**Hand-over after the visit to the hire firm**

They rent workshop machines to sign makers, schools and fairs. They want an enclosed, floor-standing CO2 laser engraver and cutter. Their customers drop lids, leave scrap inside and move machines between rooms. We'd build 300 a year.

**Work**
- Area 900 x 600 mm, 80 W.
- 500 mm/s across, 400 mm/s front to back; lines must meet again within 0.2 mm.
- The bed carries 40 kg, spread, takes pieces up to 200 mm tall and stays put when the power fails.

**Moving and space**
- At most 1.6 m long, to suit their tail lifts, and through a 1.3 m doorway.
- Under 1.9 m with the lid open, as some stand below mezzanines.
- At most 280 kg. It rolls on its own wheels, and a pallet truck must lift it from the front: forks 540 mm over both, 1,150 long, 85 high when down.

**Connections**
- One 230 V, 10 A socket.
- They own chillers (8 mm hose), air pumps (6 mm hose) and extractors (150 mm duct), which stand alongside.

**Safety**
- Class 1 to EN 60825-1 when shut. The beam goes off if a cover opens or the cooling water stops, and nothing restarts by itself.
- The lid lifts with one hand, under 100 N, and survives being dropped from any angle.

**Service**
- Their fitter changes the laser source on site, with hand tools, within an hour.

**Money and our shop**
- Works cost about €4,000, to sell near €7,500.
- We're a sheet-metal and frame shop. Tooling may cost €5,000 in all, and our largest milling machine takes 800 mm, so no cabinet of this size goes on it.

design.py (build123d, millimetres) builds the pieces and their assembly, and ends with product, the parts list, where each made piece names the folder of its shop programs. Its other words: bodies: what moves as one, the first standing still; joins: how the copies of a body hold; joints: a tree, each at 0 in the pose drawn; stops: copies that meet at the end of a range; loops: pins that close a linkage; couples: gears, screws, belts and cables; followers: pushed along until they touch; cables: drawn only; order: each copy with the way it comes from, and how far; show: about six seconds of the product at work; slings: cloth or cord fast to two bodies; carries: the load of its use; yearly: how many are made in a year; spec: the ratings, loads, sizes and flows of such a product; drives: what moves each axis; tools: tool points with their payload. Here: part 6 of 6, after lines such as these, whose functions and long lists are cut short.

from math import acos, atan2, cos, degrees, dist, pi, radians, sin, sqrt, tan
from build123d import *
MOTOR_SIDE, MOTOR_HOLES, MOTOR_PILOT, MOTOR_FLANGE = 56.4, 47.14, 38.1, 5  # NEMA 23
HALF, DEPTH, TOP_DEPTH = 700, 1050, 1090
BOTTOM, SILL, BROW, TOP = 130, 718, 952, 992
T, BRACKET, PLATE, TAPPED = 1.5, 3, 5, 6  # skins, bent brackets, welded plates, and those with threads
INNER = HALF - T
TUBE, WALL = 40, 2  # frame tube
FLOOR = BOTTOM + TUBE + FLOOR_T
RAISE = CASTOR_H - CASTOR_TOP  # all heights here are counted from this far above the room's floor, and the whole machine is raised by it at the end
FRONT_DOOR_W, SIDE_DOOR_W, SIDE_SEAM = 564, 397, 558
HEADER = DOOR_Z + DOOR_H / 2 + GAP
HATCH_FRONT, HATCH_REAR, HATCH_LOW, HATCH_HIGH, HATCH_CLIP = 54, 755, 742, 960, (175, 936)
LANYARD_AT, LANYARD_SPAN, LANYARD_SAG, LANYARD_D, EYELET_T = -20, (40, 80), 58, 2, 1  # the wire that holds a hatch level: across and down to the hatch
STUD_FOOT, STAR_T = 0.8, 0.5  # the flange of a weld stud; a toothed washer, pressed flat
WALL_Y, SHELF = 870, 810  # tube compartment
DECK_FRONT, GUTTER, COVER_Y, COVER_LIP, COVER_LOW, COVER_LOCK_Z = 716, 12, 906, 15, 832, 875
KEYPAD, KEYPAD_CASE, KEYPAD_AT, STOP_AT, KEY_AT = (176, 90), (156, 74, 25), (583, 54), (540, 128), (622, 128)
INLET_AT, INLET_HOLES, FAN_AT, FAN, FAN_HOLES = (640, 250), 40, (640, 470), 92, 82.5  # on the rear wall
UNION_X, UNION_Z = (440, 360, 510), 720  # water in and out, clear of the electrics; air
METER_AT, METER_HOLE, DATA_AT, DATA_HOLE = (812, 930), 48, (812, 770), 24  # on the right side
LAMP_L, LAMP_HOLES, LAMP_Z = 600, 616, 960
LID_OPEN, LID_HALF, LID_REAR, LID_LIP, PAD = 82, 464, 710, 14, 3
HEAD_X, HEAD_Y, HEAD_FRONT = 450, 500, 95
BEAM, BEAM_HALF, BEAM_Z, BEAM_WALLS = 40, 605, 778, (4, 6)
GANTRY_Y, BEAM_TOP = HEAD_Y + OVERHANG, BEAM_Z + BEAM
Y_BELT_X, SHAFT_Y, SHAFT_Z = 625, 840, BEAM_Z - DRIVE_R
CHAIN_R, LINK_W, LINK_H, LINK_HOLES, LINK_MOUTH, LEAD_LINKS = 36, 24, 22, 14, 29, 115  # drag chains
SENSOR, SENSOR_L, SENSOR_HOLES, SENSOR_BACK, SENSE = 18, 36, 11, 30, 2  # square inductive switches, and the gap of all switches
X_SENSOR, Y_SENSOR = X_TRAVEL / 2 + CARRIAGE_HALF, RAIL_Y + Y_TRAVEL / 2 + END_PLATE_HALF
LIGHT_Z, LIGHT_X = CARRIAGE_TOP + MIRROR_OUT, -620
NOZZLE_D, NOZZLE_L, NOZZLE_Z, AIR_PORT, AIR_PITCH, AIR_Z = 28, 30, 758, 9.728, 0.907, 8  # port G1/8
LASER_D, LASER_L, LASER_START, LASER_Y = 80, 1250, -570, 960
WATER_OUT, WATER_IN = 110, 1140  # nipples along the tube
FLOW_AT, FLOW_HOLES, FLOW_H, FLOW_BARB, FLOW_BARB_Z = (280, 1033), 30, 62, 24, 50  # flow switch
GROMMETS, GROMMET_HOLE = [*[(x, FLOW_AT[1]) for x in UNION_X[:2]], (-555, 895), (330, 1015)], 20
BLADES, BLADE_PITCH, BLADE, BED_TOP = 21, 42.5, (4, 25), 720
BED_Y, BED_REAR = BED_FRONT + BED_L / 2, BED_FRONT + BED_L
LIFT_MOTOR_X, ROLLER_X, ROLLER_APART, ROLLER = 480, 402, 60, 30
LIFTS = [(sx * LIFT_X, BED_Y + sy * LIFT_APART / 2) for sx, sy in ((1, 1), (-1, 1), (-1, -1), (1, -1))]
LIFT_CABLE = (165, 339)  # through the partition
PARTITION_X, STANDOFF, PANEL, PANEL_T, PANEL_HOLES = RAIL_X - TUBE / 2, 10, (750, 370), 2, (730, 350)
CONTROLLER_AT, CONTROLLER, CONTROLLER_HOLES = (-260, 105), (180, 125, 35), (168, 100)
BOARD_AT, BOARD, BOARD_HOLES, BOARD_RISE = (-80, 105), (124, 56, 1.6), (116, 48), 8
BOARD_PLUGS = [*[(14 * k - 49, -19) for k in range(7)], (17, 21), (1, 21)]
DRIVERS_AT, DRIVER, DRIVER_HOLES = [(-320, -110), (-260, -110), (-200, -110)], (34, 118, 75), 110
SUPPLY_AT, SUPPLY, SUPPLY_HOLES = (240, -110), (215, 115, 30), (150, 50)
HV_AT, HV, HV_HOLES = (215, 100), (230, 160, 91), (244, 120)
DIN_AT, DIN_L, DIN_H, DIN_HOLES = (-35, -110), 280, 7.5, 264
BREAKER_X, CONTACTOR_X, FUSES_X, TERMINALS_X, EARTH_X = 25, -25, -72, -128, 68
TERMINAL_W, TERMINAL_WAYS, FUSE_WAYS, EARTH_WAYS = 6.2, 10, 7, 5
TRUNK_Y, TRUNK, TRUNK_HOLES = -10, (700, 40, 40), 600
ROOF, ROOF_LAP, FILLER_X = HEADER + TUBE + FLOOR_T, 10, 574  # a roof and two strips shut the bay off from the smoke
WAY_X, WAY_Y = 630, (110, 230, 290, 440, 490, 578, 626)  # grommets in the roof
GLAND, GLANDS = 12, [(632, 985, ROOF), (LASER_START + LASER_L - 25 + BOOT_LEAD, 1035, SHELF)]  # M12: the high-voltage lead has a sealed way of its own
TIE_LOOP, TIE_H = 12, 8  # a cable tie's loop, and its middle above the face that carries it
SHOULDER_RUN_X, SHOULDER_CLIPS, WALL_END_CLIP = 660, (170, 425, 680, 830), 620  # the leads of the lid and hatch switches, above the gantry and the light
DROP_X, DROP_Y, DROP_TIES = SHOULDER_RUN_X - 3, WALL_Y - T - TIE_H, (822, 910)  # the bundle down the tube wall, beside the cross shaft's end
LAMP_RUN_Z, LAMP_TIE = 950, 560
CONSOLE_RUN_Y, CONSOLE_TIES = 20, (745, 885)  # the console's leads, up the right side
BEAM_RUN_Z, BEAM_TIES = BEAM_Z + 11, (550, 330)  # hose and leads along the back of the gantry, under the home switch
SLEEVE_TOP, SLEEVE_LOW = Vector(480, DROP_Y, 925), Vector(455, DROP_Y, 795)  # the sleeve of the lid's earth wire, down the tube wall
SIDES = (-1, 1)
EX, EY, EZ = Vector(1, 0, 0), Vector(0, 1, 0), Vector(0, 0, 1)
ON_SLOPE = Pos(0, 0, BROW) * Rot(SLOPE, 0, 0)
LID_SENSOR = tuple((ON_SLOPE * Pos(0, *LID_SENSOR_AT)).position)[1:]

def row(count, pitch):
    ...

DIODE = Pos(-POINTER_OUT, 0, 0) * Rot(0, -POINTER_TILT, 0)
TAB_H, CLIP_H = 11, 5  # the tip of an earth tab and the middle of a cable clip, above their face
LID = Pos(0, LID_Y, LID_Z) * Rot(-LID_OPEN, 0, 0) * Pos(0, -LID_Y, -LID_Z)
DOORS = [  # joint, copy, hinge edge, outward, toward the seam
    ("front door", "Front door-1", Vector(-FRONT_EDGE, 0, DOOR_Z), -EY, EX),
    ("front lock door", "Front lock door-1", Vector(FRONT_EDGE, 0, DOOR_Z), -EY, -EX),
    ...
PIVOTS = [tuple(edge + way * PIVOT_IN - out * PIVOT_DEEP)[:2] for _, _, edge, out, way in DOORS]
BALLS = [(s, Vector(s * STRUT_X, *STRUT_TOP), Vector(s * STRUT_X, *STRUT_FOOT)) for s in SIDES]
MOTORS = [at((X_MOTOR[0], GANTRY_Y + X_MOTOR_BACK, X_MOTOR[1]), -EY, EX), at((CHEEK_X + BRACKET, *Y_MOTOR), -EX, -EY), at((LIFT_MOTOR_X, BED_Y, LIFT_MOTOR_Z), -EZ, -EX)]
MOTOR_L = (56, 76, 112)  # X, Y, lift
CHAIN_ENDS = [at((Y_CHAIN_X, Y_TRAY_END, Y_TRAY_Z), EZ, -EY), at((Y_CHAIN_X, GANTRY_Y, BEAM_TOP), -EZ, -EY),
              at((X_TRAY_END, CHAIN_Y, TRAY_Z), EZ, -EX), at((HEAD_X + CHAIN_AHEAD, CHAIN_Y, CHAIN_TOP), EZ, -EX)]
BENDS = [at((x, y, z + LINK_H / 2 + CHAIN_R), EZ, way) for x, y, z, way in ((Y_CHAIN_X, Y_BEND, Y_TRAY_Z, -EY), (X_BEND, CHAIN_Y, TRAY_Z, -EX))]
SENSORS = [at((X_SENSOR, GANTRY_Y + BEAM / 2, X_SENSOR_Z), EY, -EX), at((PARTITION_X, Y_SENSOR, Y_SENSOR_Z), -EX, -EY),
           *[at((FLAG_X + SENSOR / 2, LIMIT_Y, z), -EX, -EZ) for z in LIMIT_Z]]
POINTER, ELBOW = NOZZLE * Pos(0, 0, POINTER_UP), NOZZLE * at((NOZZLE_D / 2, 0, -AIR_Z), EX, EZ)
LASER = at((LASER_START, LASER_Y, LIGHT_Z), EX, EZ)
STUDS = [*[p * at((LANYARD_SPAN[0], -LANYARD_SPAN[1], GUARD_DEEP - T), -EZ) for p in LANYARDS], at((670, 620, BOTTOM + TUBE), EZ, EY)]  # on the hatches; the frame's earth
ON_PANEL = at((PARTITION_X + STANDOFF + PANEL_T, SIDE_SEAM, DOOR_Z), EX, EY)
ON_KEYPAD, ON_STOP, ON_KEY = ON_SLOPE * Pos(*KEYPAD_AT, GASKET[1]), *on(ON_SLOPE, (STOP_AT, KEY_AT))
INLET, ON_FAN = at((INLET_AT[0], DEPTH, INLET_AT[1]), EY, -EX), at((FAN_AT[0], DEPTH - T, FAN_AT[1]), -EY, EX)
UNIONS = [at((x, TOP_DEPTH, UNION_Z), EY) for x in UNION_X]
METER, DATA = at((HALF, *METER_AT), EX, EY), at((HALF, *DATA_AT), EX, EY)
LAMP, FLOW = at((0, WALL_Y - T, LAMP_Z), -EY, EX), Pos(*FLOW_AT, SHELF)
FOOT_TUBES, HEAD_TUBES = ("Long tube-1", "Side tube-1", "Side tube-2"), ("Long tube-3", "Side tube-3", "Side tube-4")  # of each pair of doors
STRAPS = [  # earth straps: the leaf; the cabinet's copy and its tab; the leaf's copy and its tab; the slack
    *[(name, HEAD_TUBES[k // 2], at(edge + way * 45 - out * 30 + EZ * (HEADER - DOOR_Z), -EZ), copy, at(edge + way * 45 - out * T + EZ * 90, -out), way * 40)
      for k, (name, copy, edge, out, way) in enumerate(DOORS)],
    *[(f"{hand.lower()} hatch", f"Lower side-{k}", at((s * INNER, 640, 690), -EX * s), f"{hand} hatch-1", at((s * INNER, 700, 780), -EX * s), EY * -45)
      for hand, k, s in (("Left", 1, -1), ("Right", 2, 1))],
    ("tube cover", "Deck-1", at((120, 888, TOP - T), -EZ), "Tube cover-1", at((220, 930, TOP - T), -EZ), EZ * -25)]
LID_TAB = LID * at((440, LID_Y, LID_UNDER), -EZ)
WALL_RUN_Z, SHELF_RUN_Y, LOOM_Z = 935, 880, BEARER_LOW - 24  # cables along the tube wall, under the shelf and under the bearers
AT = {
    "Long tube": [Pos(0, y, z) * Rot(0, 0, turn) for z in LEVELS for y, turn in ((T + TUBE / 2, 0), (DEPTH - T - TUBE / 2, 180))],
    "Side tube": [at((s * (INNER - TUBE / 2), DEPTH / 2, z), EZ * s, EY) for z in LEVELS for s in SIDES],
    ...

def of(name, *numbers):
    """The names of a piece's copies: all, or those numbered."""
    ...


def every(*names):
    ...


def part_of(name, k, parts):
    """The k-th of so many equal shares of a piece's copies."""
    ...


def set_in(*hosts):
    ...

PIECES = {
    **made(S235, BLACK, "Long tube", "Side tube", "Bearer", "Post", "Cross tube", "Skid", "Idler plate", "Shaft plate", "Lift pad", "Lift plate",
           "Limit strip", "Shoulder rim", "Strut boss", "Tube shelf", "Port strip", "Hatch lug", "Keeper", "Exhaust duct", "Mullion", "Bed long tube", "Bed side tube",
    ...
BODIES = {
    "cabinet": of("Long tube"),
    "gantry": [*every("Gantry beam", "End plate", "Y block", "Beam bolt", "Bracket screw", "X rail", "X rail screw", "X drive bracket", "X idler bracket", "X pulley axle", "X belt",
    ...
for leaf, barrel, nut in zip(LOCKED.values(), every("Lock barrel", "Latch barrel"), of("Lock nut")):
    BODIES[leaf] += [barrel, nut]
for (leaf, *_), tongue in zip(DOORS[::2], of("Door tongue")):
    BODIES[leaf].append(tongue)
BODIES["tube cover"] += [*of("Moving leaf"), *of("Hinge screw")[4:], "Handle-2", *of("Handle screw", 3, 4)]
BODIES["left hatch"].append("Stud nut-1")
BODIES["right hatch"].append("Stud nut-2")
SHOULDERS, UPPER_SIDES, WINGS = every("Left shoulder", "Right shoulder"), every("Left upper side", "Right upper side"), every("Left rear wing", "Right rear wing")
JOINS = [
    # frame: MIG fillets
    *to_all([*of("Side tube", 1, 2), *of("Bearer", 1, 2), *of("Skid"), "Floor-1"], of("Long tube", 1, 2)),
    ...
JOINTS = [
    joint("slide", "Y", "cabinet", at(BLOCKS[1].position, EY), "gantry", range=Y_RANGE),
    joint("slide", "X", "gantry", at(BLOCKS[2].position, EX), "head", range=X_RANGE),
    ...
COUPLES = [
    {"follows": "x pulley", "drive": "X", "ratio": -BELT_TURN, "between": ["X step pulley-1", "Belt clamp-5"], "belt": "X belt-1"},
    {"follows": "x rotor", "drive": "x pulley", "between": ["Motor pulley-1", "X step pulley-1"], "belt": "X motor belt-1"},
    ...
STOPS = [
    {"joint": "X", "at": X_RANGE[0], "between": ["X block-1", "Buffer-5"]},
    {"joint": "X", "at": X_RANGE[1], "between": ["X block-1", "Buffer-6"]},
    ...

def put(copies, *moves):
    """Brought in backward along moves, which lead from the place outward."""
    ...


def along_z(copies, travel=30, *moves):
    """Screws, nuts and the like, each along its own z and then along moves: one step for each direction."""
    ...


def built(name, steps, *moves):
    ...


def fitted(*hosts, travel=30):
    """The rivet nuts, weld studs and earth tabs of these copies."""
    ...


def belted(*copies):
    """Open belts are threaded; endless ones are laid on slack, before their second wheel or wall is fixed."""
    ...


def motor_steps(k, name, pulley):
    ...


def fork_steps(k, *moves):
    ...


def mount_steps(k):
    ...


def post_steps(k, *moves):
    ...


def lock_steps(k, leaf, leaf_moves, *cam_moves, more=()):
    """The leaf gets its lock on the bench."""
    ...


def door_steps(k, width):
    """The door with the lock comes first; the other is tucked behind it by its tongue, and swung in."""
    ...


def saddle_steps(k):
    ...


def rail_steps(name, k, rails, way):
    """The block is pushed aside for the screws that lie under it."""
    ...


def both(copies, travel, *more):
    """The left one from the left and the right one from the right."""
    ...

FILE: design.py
CABINET = [
    put("Long tube-1"), put([*of("Side tube", 1, 2), *of("Bearer", 1, 2)], EY * 50), put("Long tube-2", EY * 50), put(of("Skid"), EZ * -50),
    put(of("Lift pad"), EZ * 50), put(of("Post"), EZ * 50), put("Floor-1", EZ * 560), put("Partition-1", EZ * 560),
    put("Long tube-3", EY * -50), put("Long tube-4", EY * 50), put(of("Side tube", 3, 4), EZ * 150),
    put("Bay filler-1", EY * -50), put("Bay filler-2", EY * 50), put("Bay roof-1", EZ * 150), put(of("Bearer", 3, 4), EZ * 50),
    put("Cross tube-1", EX * 1400), put(of("Lift plate"), EZ * -30), put(of("Idler plate"), EY * -50),
    *both(of("Shaft plate"), 110), put("Limit strip-1", EY * -20, EZ * 400),
    put("Rear panel-1", EY * 60), put(of("Drain hood"), EY * 30), put(WINGS, EY * 60), put("Exhaust duct-1", EY * 360), put("Tube shelf-1", EY * -30, EZ * 200), put("Tube wall-1", EZ * 200), put(["Keeper-1", "Guard tab-3"], EZ * 200),
    *both(of("Lower side"), 50), put(of("Tray bracket", 1, 2), EZ * 300), put("Y chain tray-1", EZ * 300), put("Front panel-1", EY * -60),
    *[step for k, s in enumerate(SIDES, 1) for step in built(
        f"upper side {k}", [put(UPPER_SIDES[k - 1]), put([*part_of("Port strip", k, 2), *part_of("Hatch lug", k, 2)], EX * s * -30)], EX * s * 50)],
    *[step for k, s in enumerate(SIDES, 1) for step in built(
        f"shoulder {k}", [put(SHOULDERS[k - 1]), put([f"Shoulder rim-{k}", f"Keeper-{k + 1}", f"Guard tab-{k}"], (0, 30, -60)),
                          put([f"Strut boss-{k}", f"Damper lug-{k}"], EX * s * -30)], EZ * 300)],
    put("Deck-1", EZ * 50),
    *fitted(*of("Skid"), *FOOT_TUBES, *HEAD_TUBES, "Cross tube-1", "Floor-1", "Partition-1", "Tube shelf-1", "Rear panel-1"), *along_z(set_in(*of("Bearer", 3, 4)), 30, EZ * 40, EX * -120),
    *along_z(set_in("Tube wall-1"), 30, EZ * -45), *along_z(set_in(*of("Lower side")), 5, EZ * 120), *along_z(set_in("Deck-1"), 40, EY * 60),
    *along_z(of("Lid bush"), 30, EZ * -50), put(every("Lid pad", "Cover pad"), EZ * 30), put("Sill seal-1", EZ * 30), *along_z(every("Shelf grommet", "Partition grommet")),
    *along_z(of("Cable clip")[:6], 570, EX * 1400), *along_z(of("Cable clip")[6:11], 15, EY * -580, EX * 1100),
    *along_z(of("Cable clip")[11:-2], 100, EY * -95, EX * 1400), *along_z(of("Cable clip")[-2:], 20, EZ * 70),
    *along_z(of("Cable tie")[:5], 570, EX * 300), *along_z(of("Cable tie")[5:-2], 20, EZ * 50, EY * 280, EX * 80),
    put("Gland-1", EZ * 150, EX * -GLANDS[0][0]), put("Gland-2", EZ * 30, EX * -300), put("Gland nut-1", EZ * -60, EY * -100), put("Gland nut-2", EZ * -25, EX * -GLANDS[1][0]),
    *[put([f"{kind} {part}-{k}" for part in ("plate", "fork", "wheel")], EZ * -30) for kind in ("Castor", "Brake castor") for k in (1, 2)],
    *[put(of("Castor screw")[k::4], EZ * -18, EX * s * 25) for k, s in enumerate((-1, -1, 1, 1))],
]
LIFT = [
    *built("lift drive", [put("Lift motor bracket-1"), *motor_steps(3, "Lift", "Lift motor pulley-1"),
                          *along_z(of("Roller washer", 1, 2), -70), *[put([f"Tension roller-{k}", f"Roller axle-{k}"], EZ * -70) for k in (1, 2)],
                          *along_z(of("Roller washer", 3, 4)), *along_z(of("Axle screw", 1, 2))], EX * -150, EZ * 850),
    *along_z(of("Lift bracket screw")), belted("Lift belt-1"),
    *[step for k, (x, y) in enumerate(LIFTS, 1) for step in built(f"lift screw {k}", [
        put([f"Lift screw-{k}", f"Lift nut-{k}"]), put(f"Nut lug-{k}", EZ * 60), *along_z(part_of("Lift nut screw", k, 4), 60),
        put(f"Lift pulley-{k}", EZ * -60), *along_z(of("Pulley grub", k)),
        put([f"Bearing housing-{k}", f"Bearing ring-{k}"], EZ * -30), *along_z(of("Bearing grub", k))], (-x / 3, 0, 0), (0, (BED_Y - y) / 8, 0), EZ * 850)],
    *along_z(of("Foot bearing screw"), 15),
    *[put([f"Bearing housing-{k}", f"Bearing ring-{k}"], EZ * 60) for k in (5, 6, 7, 8)], *along_z(of("Bearing screw")[:8], 80), *along_z(of("Bearing grub")[4:8], 10, EZ * 80),
    *built("funnel", [put("Funnel-1"), put("Funnel front-1", EY * -30), put("Funnel rear-1", EY * 30), *fitted("Funnel front-1"), *along_z(of("Buffer")[6:]),
                      *along_z(of("Buffer nut")), put("Clean out cover-1", EY * -30), *along_z(of("Thumb screw", 1, 2))], EY * -8, EZ * 60, EY * -800),
    *along_z(of("Funnel screw", 1, 3)), *along_z(of("Funnel screw", 2, 4)),
    *built("bed", [put("Bed long tube-1"), put(of("Bed side tube"), EY * 30), put("Bed long tube-2", EY * 30), put(every("Comb", "Blade stop", "Bed flag"), EZ * 50),
                   *fitted(*of("Bed side tube"))], EZ * -190, EY * -800),
    *along_z(of("Bed washer"), 130), *along_z(of("Bed bolt"), 130),
]
Y_DRIVE = [
    # the seats are set straight, level and parallel to a dial gauge before the rails go on
    *[put(copies, EZ * 30, EX * s * -200) for k, s in enumerate(SIDES, 1) for copies in (part_of("Seat shim", k, 2), of("Rail seat", k))],
    *along_z(of("Seat jack")), *along_z(of("Seat bolt")),
    *built("cross shaft", [
        put("Reducer motor cheek-1"), *motor_steps(2, "Y", "Motor pulley-2"), put(["Bearing housing-10", "Bearing ring-10"], EX * 60),
        *along_z([*of("Cheek bolt", 3, 4), *of("Cheek nut", 3, 4)]), put("Reducer shaft-1", EX * -180), put("Reducer pulley-1", EX * -100), *along_z(of("Pulley grub", 7)), belted("Y motor belt-1"),
        *built("left cheek", [put("Reducer cheek-1"), put(["Bearing housing-9", "Bearing ring-9"], EX * -70), *along_z([*of("Cheek bolt", 1, 2), *of("Cheek nut", 1, 2)])], EX * -80),
        *along_z(of("Bearing grub", 9, 10)), *both(of("Coupling"), 40), *both(of("Half shaft"), 30), *along_z(of("Coupling grub")),
        *both([[f"Bearing housing-{k}", f"Bearing ring-{k}"] for k in (11, 12)], 70), *both(of("Y pulley"), 40), *along_z([*of("Pulley grub", 5, 6), *of("Bearing grub", 11, 12)]),
    ], EZ * 16, EY * -400, EZ * 40, EX * -1400),
    *along_z(of("Cheek screw"), 20, EY * -300), *along_z(of("Bearing screw")[8:], 30, EZ * 20, EY * -300),
    *rail_steps("Y", 1, 2, -EY), *rail_steps("Y", 2, 2, -EY), *along_z(of("Buffer")[:4]),
    *fork_steps(1, EZ * 60), *fork_steps(2, EZ * 60),
    put("End plate-1", EZ * 30), *built("right end plate", [put("End plate-2"), put("Home flag-1", EZ * -30), *along_z(of("Flag screw", 1, 2))], EZ * 30),
    *along_z(of("Block screw")[:8]), belted(*of("Y belt")), put(of("Belt clamp")[:4], EZ * 30), *along_z(of("Clamp screw")[:8]),
    *along_z(["Sensor-2"], 30, EZ * 40), *along_z(of("Sensor screw", 3, 4), 30, EZ * 40, EX * -120), *along_z(of("Sensor", 3, 4), 120), *along_z(of("Sensor screw")[4:], 120),
    *along_z(["Chain end-1", "Chain bend-1"]), *along_z(of("Chain end screw", 1, 2)), *along_z(of("Chain end nut", 1, 2), 15, EY * 40, EZ * 100),
]
GANTRY = [
    *built("beam", [put("Gantry beam-1"), *rail_steps("X", 1, 1, -EX), *along_z(of("Buffer", 5, 6)), put(["Sensor-1", *of("Cable tie")[-2:]], EY * 30),
                    *built("X trough", [put("X chain tray-1"), put(of("Tray bracket")[2:], EZ * -30)], EY * 30),
                    *along_z([*of("Tray screw"), *of("Sensor screw", 1, 2)], 60), *along_z(["Chain end-3", "Chain bend-2"]),
                    *along_z([*of("Chain end screw", 5, 6), *of("Chain end nut", 5, 6)])], EZ * 12, EX * -1350),
    *along_z(of("Beam bolt"), 90),
    *built("X drive", [put("X drive bracket-1"), *motor_steps(1, "X", "Motor pulley-1"), put(["X step pulley-1", "X pulley axle-1"], EY * -60), *along_z(["Axle screw-3"]),
                       belted("X motor belt-1"), *along_z(["Chain end-2"]), *along_z([*of("Chain end screw", 3, 4), *of("Chain end nut", 3, 4)], 12)], EZ * 10, EX * 200),
    *built("X idler bracket", [put("X idler bracket-1"), *fitted("X idler bracket-1")], EZ * 10, EX * -200), *along_z(of("Bracket screw"), 90, EY * -60), *fork_steps(3, EZ * 30, EY * -200),
    *built("head", [
        put("Carriage plate-1"), put("Home flag-2", EZ * -30), *along_z(of("Flag screw", 3, 4)),
        *built("mirror mount 3", mount_steps(3), EZ * 30), put("Head sleeve-1", EZ * -30), *along_z(of("Sleeve screw"), 70),
        *built("lens tube", [put("Lens tube-1"), put("Lens-1", EZ * -30), put("Lens ring-1", EZ * -30), put("Pointer-1", EZ * -40), *along_z(["Pointer grub-1"]),
                             put("Nozzle-1", EZ * -30), *along_z(["Air elbow-1"])], EZ * -70),
        *along_z(["Thumb screw-3"]), put("Chain bracket-1", EZ * 30), *along_z(of("Chain bracket screw"), 60),
        *along_z(["Chain end-4"]), *along_z([*of("Chain end screw", 7, 8), *of("Chain end nut", 7, 8)], 12)], EZ * 10, EX * -200, EZ * 300),
    *along_z(of("Block screw")[8:]), belted("X belt-1"), put(of("Belt clamp")[4:], EZ * 4, EY * -10, EX * -100), *along_z(of("Clamp screw")[8:]),
    *post_steps(2, EX * -150),
]
TUBE_BAY = [
    *along_z(["Guard sensor-3"], 30, EZ * 150), *saddle_steps(1), *saddle_steps(2),
    *built("tube", [put(every("Laser tube", "Electrode")), put("Anode boot-1", EX * 80), {"put": of("Tube pad"), "in_place": "wound"}], EZ * 15, EX * 1300),
    put(of("Tube cap"), EZ * 50, EY * 20, EZ * 100), *along_z(of("Tube cap screw"), 45), *post_steps(1, EX * -150),
    put("Flow switch-1", EZ * 30, EX * -200), *along_z(of("Flow switch screw"), 50), *along_z(every("Water union", "Air union")), *along_z(of("Union nut"), -30, EX * -200, EY * -150, EZ * -280),
]
ELECTRICS = [
    put("Fan-1", EX * 10, EY * -140), *along_z(of("Fan screw"), 40), *along_z(of("Fan nut"), 10, EX * 10, EY * -140), put(of("Plate standoff"), EX * 150),
    *built("electronics plate", [
        put("Electronics plate-1"), *fitted("Electronics plate-1"),
        *built("supply", [put("Supply carrier-1"), put("Power supply-1", EX * 30), *along_z(of("Supply screw"))], EX * 30),
        *along_z(every("Controller", "Driver", "Laser supply", "Trunking", "DIN rail", "Board standoff")),
        *along_z(of("Device screw"), 100), *along_z(every("Breaker", "Contactor", "Terminals", "Fuse terminals", "Earth terminals", "Interlock board"), 100), *along_z(of("Board screw"), 100)], EX * 150),
    *along_z(of("Plate screw"), 150), *[put(copy, EZ * 12, EX * 50) for copy in ("Earth tag-1", "Earth washer-1", "Stud nut-3")],
    *along_z(["Keypad gasket-1"]), *along_z(every("Keypad", "Display")), put(of("Keypad clamp"), Plane(ON_SLOPE).z_dir * -30, (0, 100, -60)), *along_z(of("Keypad screw")),
    *along_z(every("Stop body", "Stop head")), *along_z(every("Key switch", "Switch key")), *along_z(every("Stop contacts", "Key contacts"), -30, (0, 100, -10)),
    *along_z(of("Lid sensor"), 8, Plane(ON_SLOPE).z_dir * -80), *along_z(of("Guard sensor", 1, 2), 30, EY * -200),
    *along_z(["Work light-1"], 30, EZ * -30), *along_z(every("Meter", "Data socket", "Mains inlet")),
    *along_z(every("Meter nut", "Socket nut"), -25, EY * -120), *along_z(of("Light screw"), 30, EZ * -45), *along_z(of("Inlet screw")), *along_z(of("Inlet nut"), 140),
]
OUT_OF_LID = Plane(LID).z_dir
COVERS = [
    *[put([f"Damper body-{k}", f"Damper rod-{k}"], EZ * 80) for k in (1, 2)], *along_z(of("Damper nut"), -38.5, EY * -60),
    *built("lid", [
        put("Lid skin-1"), put(["Lid rear rail-1", "Lid crease rail-1"], OUT_OF_LID * -300), *both(of("Lid side rail"), 60), *both(of("Lid slope rail"), 60),
        put(of("Strut lug"), OUT_OF_LID * -30), *both(of("Lid cheek"), 30), *fitted("Lid rear rail-1"),
        *along_z(every("Main window", "Narrow window"), -40), *along_z(of("Window screw")), *along_z(of("Window washer")), *along_z(of("Window nut")),
        *along_z(["Handle-1", "Lid label-1", *of("Lid clip")]), *along_z([*of("Handle screw", 1, 2), *of("Clip screw")])], EY * -10, EZ * 100),
    *both(of("Lid pin"), 195, EZ * -50), *along_z(of("Pin washer"), 30, EZ * -50), *along_z(of("Pin end screw"), 30, EZ * -50), *along_z(of("Lid pin screw")),
    *both([[f"Strut tube-{k}", f"Strut rod-{k}", *part_of("Ball stud", k, 2)] for k in (1, 2)], -30),
    *lock_steps(4, "Tube cover-1", [EY * 30, EZ * 180], EY * -10, more=[*along_z(["Handle-2"]), *along_z(of("Handle screw", 3, 4))]),
    *along_z(every("Port cover", "Service cover")), *along_z(every("Port screw", "Service screw")),
    *[put([f"Fixed leaf-{k}", f"Moving leaf-{k}"], EZ * 30) for k in (1, 2)], *along_z(of("Hinge screw")),
    *[step for k, (out, way) in enumerate(((-EY, EX), (-EX, EY), (EX, EY)), 1) for step in (
        *built(f"mullion {k}", [put(f"Mullion-{k}"), *along_z([f"Door magnet-{k}", f"Magnet nut-{k}"])], out * 60),
        put(f"Mullion shim-{k}", out * 60), *along_z(part_of("Mullion screw", k, 3), 30, way * 60))],
    put(of("Door washer")[:6], EZ * 30),
    *[step for k, width in enumerate((FRONT_DOOR_W, SIDE_DOOR_W, SIDE_DOOR_W), 1) for step in door_steps(k, width)],
    *[put(of("Door washer", k), out * 30) for k, (_, _, _, out, _) in enumerate(DOORS, 7)],
    *along_z(of("Door pin")[:6], -55), *along_z(of("Door pin", 7, 8), -230, EY * 70),
    *[put(of("Door pin", k), EZ * 55, EY * (HATCH_REAR - 40 - y), EZ * 165) for k, (_, y) in enumerate(PIVOTS[2:], 9)],
    *along_z(of("Lanyard")), *along_z(of("Lanyard screw")),
    *[step for k, copy, s in zip((5, 6), every("Left hatch", "Right hatch"), SIDES) for step in lock_steps(k, copy, [EX * s * 30], EZ * -60, EX * s * -300)],
    *along_z(of("Stud nut", 1, 2), 12, EZ * 55),
    *both([of("Door washer", 13, 14), of("Door washer", 15, 16)], 20), *along_z(of("Hatch pin"), 18),
    put(of("Blade"), EZ * 30, EY * -800),
]


# ---------------------------------------------------------------- cables and hoses
def run(body, d, *corners):
    """Points and directions along straight runs, with a bend of four diameters' radius at each corner that has the room."""
    spots = [Vector(p) for p in corners]
    legs = [b - a for a, b in zip(spots, spots[1:])]
    room = [leg.length * (0.98 if k in (0, len(legs) - 1) else 0.49) for k, leg in enumerate(legs)]
    points = [(spots[0], legs[0])]
    for k, (a, b) in enumerate(zip(legs, legs[1:])):
        back = min(4 * d * tan(radians(a.get_angle(b)) / 2), room[k], room[k + 1])
        points += [(spots[k + 1] - a.normalized() * back, a), (spots[k + 1] + b.normalized() * back, b)] * (back > 0.1)
    return [[body, list(p), list(way.normalized())] for p, way in [*points, (spots[-1], legs[-1])]]


def cable(d, colour, *corners, onward=()):
    """Through corners on the cabinet, and onward through points on other bodies."""
    through = [*(run("cabinet", d, *corners) if corners else []), *onward]
    return {"d": d, "finish": f"{colour} rubber", "through": [[body, [x, y, z + RAISE], way] for body, (x, y, z), way in through]}


def point(place, *local):
    return (place * Pos(*local)).position


def panel(centre, u, v, w):
    return point(ON_PANEL, centre[0] + u, centre[1] + v, w)


def lane(k, y):
    """A point of the k-th of the trunking's 24 lanes."""
    return panel((y - SIDE_SEAM, TRUNK_Y), 0, row(6, 6)[k % 6], 9 + 7 * (k // 6))


ARCH_X, RISER_X, TRUNK_END = PARTITION_X + 109, 648, 935


def tap_off(k, terminal):
    """Out of a lane, over and down onto a terminal."""
    start = lane(k, terminal.Y)
    return [start, (ARCH_X, start.Y, start.Z), (ARCH_X, start.Y, terminal.Z), terminal]


def link(k, d, colour, a, b):
    return cable(d, colour, *tap_off(k, a)[::-1], *tap_off(k, b))


def in_way(way, z):
    """A point over or under the roof; way is the grommet and the quarter of it that a cable takes."""
    grommet, quarter = way
    return point(Pos(WAY_X, WAY_Y[grommet], z) * Rot(0, 0, 90 * quarter), 3.6, 0, 0)


def through_roof(way, x, y):
    """From over the roof at x and y, along it and down through a grommet."""
    top = in_way(way, ROOF + 22 + 5 * way[1])
    return [(x, y, top.Z), (x, (y + top.Y) / 2, top.Z), top, in_way(way, ROOF - 22)]


def into_lane(way, x, y, k, terminal):
    start = lane(k, SIDE_SEAM + 20 + 20 * (way[1] // 2))
    return [*through_roof(way, x, y), (start.X, start.Y, HEADER - 50), start, *tap_off(k, terminal)]


def from_above(way, x, y, terminal):
    out = in_way(way, ROOF).X
    return [*through_roof(way, x, y), (out, terminal.Y, HEADER - 15), (out, terminal.Y, terminal.Z), terminal]


def off_tab(place):
    return [point(place, 0, 0, TAB_H + z) for z in (0, 11)]


def chain_end(k, side=0, up=0, behind=45):
    """Through an end link, from behind it to its mouth."""
    return [point(CHAIN_ENDS[k], x, side, LINK_H / 2 + up) for x in (-behind, LINK_MOUTH)]


def chain_bend(k, side=0, up=0):
    """Round a chain's bend from its lower run to its upper."""
    places = [BENDS[k] * Rot(0, -angle, 0) * Pos(0, side, up - CHAIN_R) for angle in range(0, 181, 45)]
    return [[f"{'yx'[k]} chain bend", list(p.position), list(Plane(p).x_dir)] for p in places]


def to_gantry(d, side, up, behind, *corners):
    return [*chain_bend(0, side, up), *run("gantry", d, *chain_end(1, -side, up, behind)[::-1], *corners)]


def to_head(d, side, behind, *corners):
    return [*chain_bend(1, side), *run("head", d, *chain_end(3, side, 0, behind)[::-1], *corners)]


def to_console(y, terminal):
    """Up behind the right shoulder's front."""
    return [(INNER - TIE_H, y, SILL), (INNER - TIE_H, y, 912), (terminal.X, terminal.Y, 912), terminal]


def under_shoulder(x, clip):
    """From before one of a shoulder's clips back to the tube wall."""
    return [(x, y, TOP - T - CLIP_H) for y in (SHOULDER_CLIPS[clip] - 15, WALL_RUN_Y)]


def along_beam(back, up, ties=BEAM_TIES):
    """Through ties on the back of the gantry, from right to left."""
    return [(x, GANTRY_Y + BEAM / 2 + TIE_H + back, BEAM_RUN_Z + up) for x in (ties[0] + 20, ties[-1] - 20)]


PLUGS = [panel(CONTROLLER_AT, u + pin, v, 20) for v in row(2, CONTROLLER[1] - 14) for u in row(4, 37) for pin in (-8, 8)]  # lower row, then upper
SIGNAL, PHASES, DRIVER_FEED = ([panel(c, -6, v, DRIVER[2]) for c in DRIVERS_AT] for v in (22, -30, -13))
SOCKETS = [panel(BOARD_AT, u + 1.9, v, BOARD_RISE + BOARD[2]) for u, v in BOARD_PLUGS]
BUS = [panel((TERMINALS_X, DIN_AT[1]), u, 16.5, 38) for u in row(TERMINAL_WAYS, TERMINAL_W)]
BRANCH = [panel((FUSES_X, DIN_AT[1]), u, 22.5, 38) for u in row(FUSE_WAYS, TERMINAL_W)]  # three drivers, controller, work light, fan, board
EARTH = [panel((EARTH_X, DIN_AT[1]), u, v, 38) for u, v in zip(row(EARTH_WAYS, TERMINAL_W), (-16.5, 16.5, 16.5, 16.5, -16.5))]  # frame, lid, both supplies, inlet
POLES = [panel((CONTACTOR_X, DIN_AT[1]), u, 28.5, 62) for u in row(4, 11.25)]
FUSED = [panel((BREAKER_X, DIN_AT[1]), u, 30, 52) for u in row(2, 18)]
FEED = [panel(SUPPLY_AT, 8 - SUPPLY[0] / 2, v, PANEL_T + 18) for v in row(9, 9.5)]  # live, neutral, earth, three minus, three plus
HV_EARTH, HV_MAINS, HV_POWER, HV_ENABLE, HV_RETURN = (panel(HV_AT, -6 - HV[0] / 2, v, 37) for v in row(5, 15))
HV_OUT, MAINS = panel(HV_AT, HV[0] / 2 + 14, 30, 60), panel((BREAKER_X, DIN_AT[1]), 0, -40, 40)
FUSE_BAR, FRAME_EARTH = panel((FUSES_X, DIN_AT[1]), 0, -22.5, 38), point(STUDS[2], 11, 0, STUD_FOOT + EYELET_T)
MOTOR_PLUGS = [point(p, 0, -MOTOR_SIDE / 2 - 4, 8 - length) for p, length in zip(MOTORS, MOTOR_L)]
TAILS = [[point(p, 0, SENSOR_BACK - SENSOR_L - y, SENSOR / 2) for y in (0, 55)] for p in SENSORS]
BARBS = [[point(p, 0, 0, -19), (p.position.X, FLOW_AT[1], UNION_Z)] for p in UNIONS]
NIPPLES = [[point(LASER, r, 0, z) for r in (LASER_D / 2 + 16, 100)] for z in (WATER_IN, WATER_OUT)]
STOP_TERMINAL, KEY_TERMINAL = (point(p, 0, 0, -T - 42) for p in (ON_STOP, ON_KEY))
STOP_LEAD_Y, KEY_LEAD_Y, KEYPAD_LEAD_Y = (CONSOLE_RUN_Y + y for y in (-4.5, -1, 3.5))
DROPS = [DROP_X + x for x in row(4, 3)]  # side by side: the leads of the left lid switch, both hatches and the right lid switch
LID_TAILS = [[point(p, 0, 0, 45), (s * DROPS[3], *LID_SENSOR)] for p, s in zip(AT["Lid sensor"], SIDES)]
GUARD_TAILS = [[point(p, 0, 0, z) for z in (45, 68)] for p in AT["Guard sensor"]]
WALL_RUN_Y, SHELF_RUN_Z, TUBE_RUN_Y = WALL_Y - T - CLIP_H, SHELF - BRACKET - CLIP_H, SHAFT_Y + TUBE / 2 + CLIP_H
SLEEVE_RUN = [(440, 735, 940), SLEEVE_TOP, SLEEVE_LOW, (SLEEVE_LOW.X, 890, 745), (SLEEVE_LOW.X, 890, LOOM_Z), (630, 890, LOOM_Z)]

# Rails
#   230 V, 7 A: inlet with switch and fuse > breaker C10 > contactor > 24 V supply and laser supply, by 3 x 1 mm2. The contactor's coil lies in series
#     with the stop button, the key switch and a pole of its own, which the key bridges at "start": either cuts the drives and the laser until the key is turned again.
#   Earth, in green and yellow, one wire to a terminal: inlet > earth terminals > the frame's stud, lid and both supplies; cabinet > each door, each hatch and the tube cover.
#   24 V, 14.6 A: 24 V supply > rail terminals > a fuse for each branch: three drivers (2.8 A, fuses 4 A), controller (1 A, 2 A), work light (1 A), fan and board (0.5 A).
#   5 V, 0.3 A: controller > keypad and pointer.      35 kV, 25 mA: laser supply > anode; cathode > milliammeter > laser supply.
# Drives and inputs
#   X, Y and lift motor: drivers 1, 2 and 3, by 4 x 0.5 mm2; that of X runs through the Y chain. The steppers have no brakes or encoders.
#   X and Y home switch, upper and lower bed switch: controller inputs, by 3 x 0.14 mm2; that of X runs through the Y chain.
#   Left lid switch, left hatch and tube cover: in series on one relay of the interlock board; right lid switch, right hatch and flow switch: on the other.
#     The contacts of both relays lie in series: each stops the laser supply and the controller's job, which only the keypad starts again.
# The chiller, the air pump and the exhaust blower stand beside the machine, with their own cords.
CABLES = [
    cable(7, "black", point(INLET, 0, 5, -28), point(INLET, 0, 5, -90), (MAINS.X, 880, FLOOR + 14), (MAINS.X, MAINS.Y, FLOOR + 14), MAINS),
    cable(3, "yellow", point(INLET, 0, -15, -28), (INLET_AT[0], EARTH[4].Y + 30, INLET_AT[1] - 15), (INLET_AT[0], EARTH[4].Y, EARTH[4].Z), EARTH[4]),
    cable(3, "yellow", *from_above((6, 3), *SLEEVE_RUN[-1][:2], EARTH[1])[::-1], *SLEEVE_RUN[::-1], (SLEEVE_RUN[0][0], DECK_FRONT - 6, SLEEVE_RUN[0][2] + 4),
          onward=run("lid", 3, *off_tab(LID_TAB)[::-1])),
    cable(3, "yellow", EARTH[0], EARTH[0] + EX * 28, (FRAME_EARTH.X, FRAME_EARTH.Y, EARTH[0].Z), FRAME_EARTH),
    *[cable(3, "yellow", a, a + EX * 32, (a.X + 32, b.Y, b.Z), b) for a, b in ((EARTH[2], HV_EARTH), (EARTH[3], FEED[2]))],
    cable(10, "dark grey", *SLEEVE_RUN[:-1], Vector(SLEEVE_RUN[-1]) - EX * 15),  # sleeve round the lid's earth wire
    link(0, 4, "brown", FUSED[1], POLES[3]),
    link(1, 4, "brown", POLES[2], FEED[0]),
    link(2, 4, "brown", POLES[1], HV_MAINS),
    *[cable(d, "brown", *tap_off(k, terminal)[::-1], lane(k, 170), in_way(way, lane(k, 0).Z), *through_roof(way, RISER_X, y)[::-1], *to_console(y, switch))
      for d, k, way, y, terminal, switch in ((3, 3, (0, 0), STOP_LEAD_Y, FUSED[0], STOP_TERMINAL), (4, 4, (0, 2), KEY_LEAD_Y, POLES[0], KEY_TERMINAL))],
    cable(3, "brown", *[point(p, 0, 10, -T - z) for p, z in ((ON_STOP, 42), (ON_STOP, 56), (ON_KEY, 56), (ON_KEY, 42))]),
    link(5, 5, "red", FEED[8], BUS[9]),
    cable(4, "red", *[p + EX * x for p, x in ((BUS[9] - EZ * 33, 0), (BUS[9] - EZ * 33, 45), (FUSE_BAR, 45), (FUSE_BAR, 0))]),
    *[link(6 + k, 4, "red", BRANCH[k], DRIVER_FEED[k]) for k in range(3)],
    *[link(9 + k, 4, "grey", PLUGS[plug], SIGNAL[k]) for k, plug in enumerate((4, 0, 1))],
    link(12, 3, "red", BRANCH[3], PLUGS[7]),
    link(17, 3, "red", BRANCH[6], SOCKETS[0]),
    link(14, 4, "grey", PLUGS[6], HV_POWER),
    cable(3, "grey", SOCKETS[7], SOCKETS[7] + EX * 50, (SOCKETS[7].X + 50, HV_ENABLE.Y, HV_ENABLE.Z), HV_ENABLE),
    cable(3, "grey", SOCKETS[8], SOCKETS[8] + EX * 50, (SOCKETS[8].X + 50, PLUGS[15].Y, PLUGS[15].Z), PLUGS[15]),
    cable(5, "grey", *from_above((1, 3), RISER_X, KEYPAD_LEAD_Y, PLUGS[8])[::-1], *to_console(KEYPAD_LEAD_Y, point(ON_KEYPAD, 0, 10, -KEYPAD_CASE[2]))),
    cable(4, "black", point(DATA, 0, 0, -20), (656, *DATA_AT), *from_above((2, 0), 656, DATA_AT[0], PLUGS[14])),
    *[cable(2, colour, *[point(ON_FAN, u, -FAN / 2 + 2, z) for z in (25, 100)], lane(k, TRUNK_END), *tap_off(k, terminal))
      for colour, u, k, terminal in (("red", -30, 15, BRANCH[5]), ("black", -27, 20, BUS[4]))],
    *[cable(2, colour, (LAMP_L / 2, y, LAMP_Z), (380, y, LAMP_Z), (420, y, LAMP_RUN_Z), (DROPS[1], y, LAMP_RUN_Z), *into_lane(way, DROPS[1], y, k, terminal))
      for colour, y, way, k, terminal in (("red", 856, (5, 2), 16, BRANCH[4]), ("black", 859, (5, 3), 21, BUS[3]))],
    # motors
    cable(5, "black", *into_lane((5, 0), 640, 690, 13, PHASES[0])[::-1], (640, 690, LOOM_Z), *chain_end(0, 3, 2),
          onward=to_gantry(5, 3, 2, 45, MOTOR_PLUGS[0] - EZ * 34, MOTOR_PLUGS[0])),
    cable(5, "black", MOTOR_PLUGS[1], (MOTOR_PLUGS[1].X, MOTOR_PLUGS[1].Y, LOOM_Z), (MOTOR_PLUGS[1].X, TUBE_RUN_Y, LOOM_Z), (612, TUBE_RUN_Y, LOOM_Z),
          *into_lane((5, 1), 612, TUBE_RUN_Y, 18, PHASES[1])),
    cable(5, "black", MOTOR_PLUGS[2], (LIFT_MOTOR_X, *LIFT_CABLE), (lane(19, 0).X, *LIFT_CABLE), lane(19, 205), *tap_off(19, PHASES[2])),
    # home and limit switches
    cable(3, "grey", *from_above((1, 0), 644, 670, PLUGS[9])[::-1], *chain_end(0, 3, -3),
          onward=to_gantry(3, 3, -3, 62, *along_beam(4, 2, BEAM_TIES[:1]), *[point(SENSORS[0], 0, 7, 42) + EX * x for x in (28, 0)], point(SENSORS[0], 0, 7, SENSOR - 1))),
    cable(3, "grey", *TAILS[1], (620, Y_SENSOR, TAILS[1][1].Z), *from_above((1, 2), 620, Y_SENSOR, PLUGS[10])),
    *[cable(3, "grey", *TAILS[k], (TAILS[k][1].X, TAILS[k][1].Y, z), (x, TAILS[k][1].Y, z), *from_above((2, k), x, TAILS[k][1].Y, PLUGS[9 + k]))
      for k, x, z in ((2, 624, LOOM_Z), (3, 628, LOOM_Z - 5))],
    # interlock
    cable(3, "grey", *LID_TAILS[0], *under_shoulder(-DROPS[3], 0), *[(x, WALL_RUN_Y, WALL_RUN_Z - 1.5) for x in (-DROPS[3], DROPS[0])],
          *from_above((3, 3), DROPS[0], WALL_RUN_Y, SOCKETS[1])),
    cable(3, "grey", *GUARD_TAILS[0], *under_shoulder(-DROPS[2], 2), *[(x, WALL_RUN_Y, WALL_RUN_Z + 1.5) for x in (-DROPS[2], DROPS[1])],
          *from_above((3, 0), DROPS[1], WALL_RUN_Y, SOCKETS[2])),
    cable(3, "grey", *GUARD_TAILS[2], *[(GROMMETS[3][0] - 4, GROMMETS[3][1], z) for z in (GUARD_TAILS[2][1].Z, LOOM_Z + 10)],
          *[(x, 900, LOOM_Z + 10) for x in (GROMMETS[3][0] - 4, 616)], *from_above((3, 1), 616, 900, SOCKETS[3])),
    cable(3, "grey", *LID_TAILS[1], *under_shoulder(DROPS[3], 0), *from_above((4, 3), DROPS[3], WALL_RUN_Y, SOCKETS[4])),
    cable(3, "grey", *GUARD_TAILS[1], *under_shoulder(DROPS[2], 2), *from_above((4, 0), DROPS[2], WALL_RUN_Y, SOCKETS[5])),
    cable(3, "grey", point(FLOW, 0, 0, FLOW_H), point(FLOW, 0, 0, FLOW_H + 20), (*GROMMETS[3], SHELF + FLOW_H + 20), (*GROMMETS[3], LOOM_Z + 10),
          *[(x, 904, LOOM_Z + 10) for x in (GROMMETS[3][0], 620)], *from_above((4, 1), 620, 904, SOCKETS[6])),
    # laser tube; the anode's lead keeps 70 from all signal and supply wiring
    cable(6, "red", HV_OUT, (*GLANDS[0][:2], HV_OUT.Z), (*GLANDS[0][:2], ROOF + 60), (*GLANDS[1][:2], SHELF - 50), (*GLANDS[1][:2], LIGHT_Z), (GLANDS[1][0], LASER_Y + 17, LIGHT_Z)),
    cable(3, "black", (GROMMETS[2][0], LASER_Y - 17, LIGHT_Z), (*GROMMETS[2], LIGHT_Z), (*GROMMETS[2], 785), *[(x, SHELF_RUN_Y, SHELF_RUN_Z) for x in (-440, 615)],
          *[(DROPS[3], DROP_Y - 3, z) for z in (792, METER_AT[1])], (DROPS[3], *METER_AT), point(METER, 0, 0, -20)),
    cable(3, "black", point(METER, 0, 12, -20), point(METER, 0, 12, -48), (DROPS[0], DROP_Y - 3, METER_AT[1] + 12), *from_above((6, 1), DROPS[0], DROP_Y - 3, HV_RETURN)),
    # cooling water, in silicone hose 8 x 12
    cable(12, "white", *BARBS[0], (*GROMMETS[0], NIPPLES[0][1].Z), *NIPPLES[0][::-1]),
    cable(12, "white", *NIPPLES[1], *[(NIPPLES[1][1].X, FLOW_AT[1] + 14, z) for z in (NIPPLES[1][1].Z, SHELF + 6.5)],
          point(FLOW, -170, 14, 6.5), point(FLOW, -70, 0, FLOW_BARB_Z), point(FLOW, -FLOW_BARB, 0, FLOW_BARB_Z)),
    cable(12, "white", point(FLOW, FLOW_BARB, 0, FLOW_BARB_Z), (*GROMMETS[1], SHELF + FLOW_BARB_Z), *BARBS[1][::-1]),
    # air to the nozzle, and the pointer's lead, through both chains
    cable(6, "#27344a", *BARBS[2], (UNION_X[2], 920, LOOM_Z), (RISER_X, 920, LOOM_Z), (RISER_X, 680, LOOM_Z), *chain_end(0, -3, 2),
          onward=[*to_gantry(6, -3, 2, 72, *along_beam(-2, 0), *chain_end(2, -2, 0, 120)),
                  *to_head(6, -2, 35, (HEAD_X + 85, HEAD_Y + 30, 890), point(ELBOW, 65, 0, 15), point(ELBOW, 20, 0, 15))]),
    cable(2.5, "black", *from_above((2, 1), 652, 670, PLUGS[13])[::-1], *chain_end(0, -3, -3),
          onward=[*to_gantry(2.5, -3, -3, 68, *along_beam(3, -2), *chain_end(2, 4, 0, 120)),
                  *to_head(2.5, 4, 15, (HEAD_X + 50, HEAD_Y + 35, 896), (HEAD_X - 36, HEAD_Y + 35, 896), (HEAD_X - 50, HEAD_Y + 20, 850),
                           *[point(POINTER * DIODE, 0, 0, z) for z in (34, 15)])]),
    *[cable(17, "black", onward=strand) for k, (fixed, moving) in enumerate((("cabinet", "gantry"), ("gantry", "head")))
      for strand in ([*run(fixed, 17, *chain_end(2 * k, behind=-20)), chain_bend(k)[0]], [chain_bend(k)[-1], *run(moving, 17, *chain_end(2 * k + 1, behind=-20)[::-1])])],

    # earth straps to the doors, the hatches and the tube cover, with slack for their swing
    *[cable(2.5, "yellow", *off_tab(fixed), (off_tab(fixed)[1] + off_tab(moving)[1]) / 2 + slack, onward=run(leaf, 2.5, *off_tab(moving)[::-1]))
      for leaf, _, fixed, _, moving, slack in STRAPS],
]

product = {
    "name": "CO2 laser engraving machine, 900 x 600, 80 W",
    "yearly": 300,
    "pieces": PIECES,
    "bodies": BODIES,
    "joins": JOINS,
    "joints": JOINTS,
    "stops": STOPS,
    "couples": COUPLES,
    "followers": [{"joint": f"damper {k}", "between": [f"Damper rod-{k}", f"Strut lug-{k}"], "toward": 1} for k in (1, 2)],
    "slings": [["Lanyard-1", "cabinet", "left hatch"], ["Lanyard-2", "cabinet", "right hatch"]],
    "loops": [{"between": [f"strut rod {k}", "cabinet"], "at": list(foot + EZ * RAISE), "axis": [1, 0, 0]} for k, (_, _, foot) in enumerate(BALLS, 1)],
    # 0.35, 0.35 and 1 N m at full speed and half the holding torque at the peak, over 36, 24 and 1 mm a motor turn; belts pass on 90 %, the lift 20 %
    "drives": [{"joint": "X", "by": ["X motor-1", "X rotor-1"], "rated": 55, "peak": 90, "speed": 500},
               {"joint": "Y", "by": ["Y motor-1", "Y rotor-1"], "rated": 80, "peak": 220, "speed": 400},
               {"joint": "Z", "by": ["Lift motor-1", "Lift rotor-1"], "rated": 1260, "peak": 1880, "speed": 4}],
    "tools": [{"on": "Nozzle-1", "at": [HEAD_X, HEAD_Y, NOZZLE_Z - NOZZLE_L + RAISE], "payload_kg": 0},
              {"on": "Blade-11", "at": [0, BED_Y, BED_TOP + RAISE], "payload_kg": 40}],
    "carries": [{"on": of("Blade"), "newtons": 400}],
    "cables": CABLES,
    "order": CABINET + LIFT + Y_DRIVE + GANTRY + TUBE_BAY + ELECTRICS + COVERS,
    "show": [{"move": {"Z": -120}, "seconds": 0.7},
             {"move": {"Z": 0, "X": -800, "Y": 100}, "seconds": 1.6},
             {"move": {"Y": -340}, "seconds": 1.1},
             *[{"move": {"X": x, "Y": y}, "seconds": 0.6} for x, y in ((-500, -320), (-800, -300), (-500, -280))],
             {"move": {"X": 0, "Y": 0, "lid": LID_OPEN}, "seconds": 1.1},
             {"move": {"lid": 0}, "seconds": 0.9}],
    "spec": {"grams": 230000,
             "size": [2 * HALF, None, None], "volts": 230, "watts": 900},
}
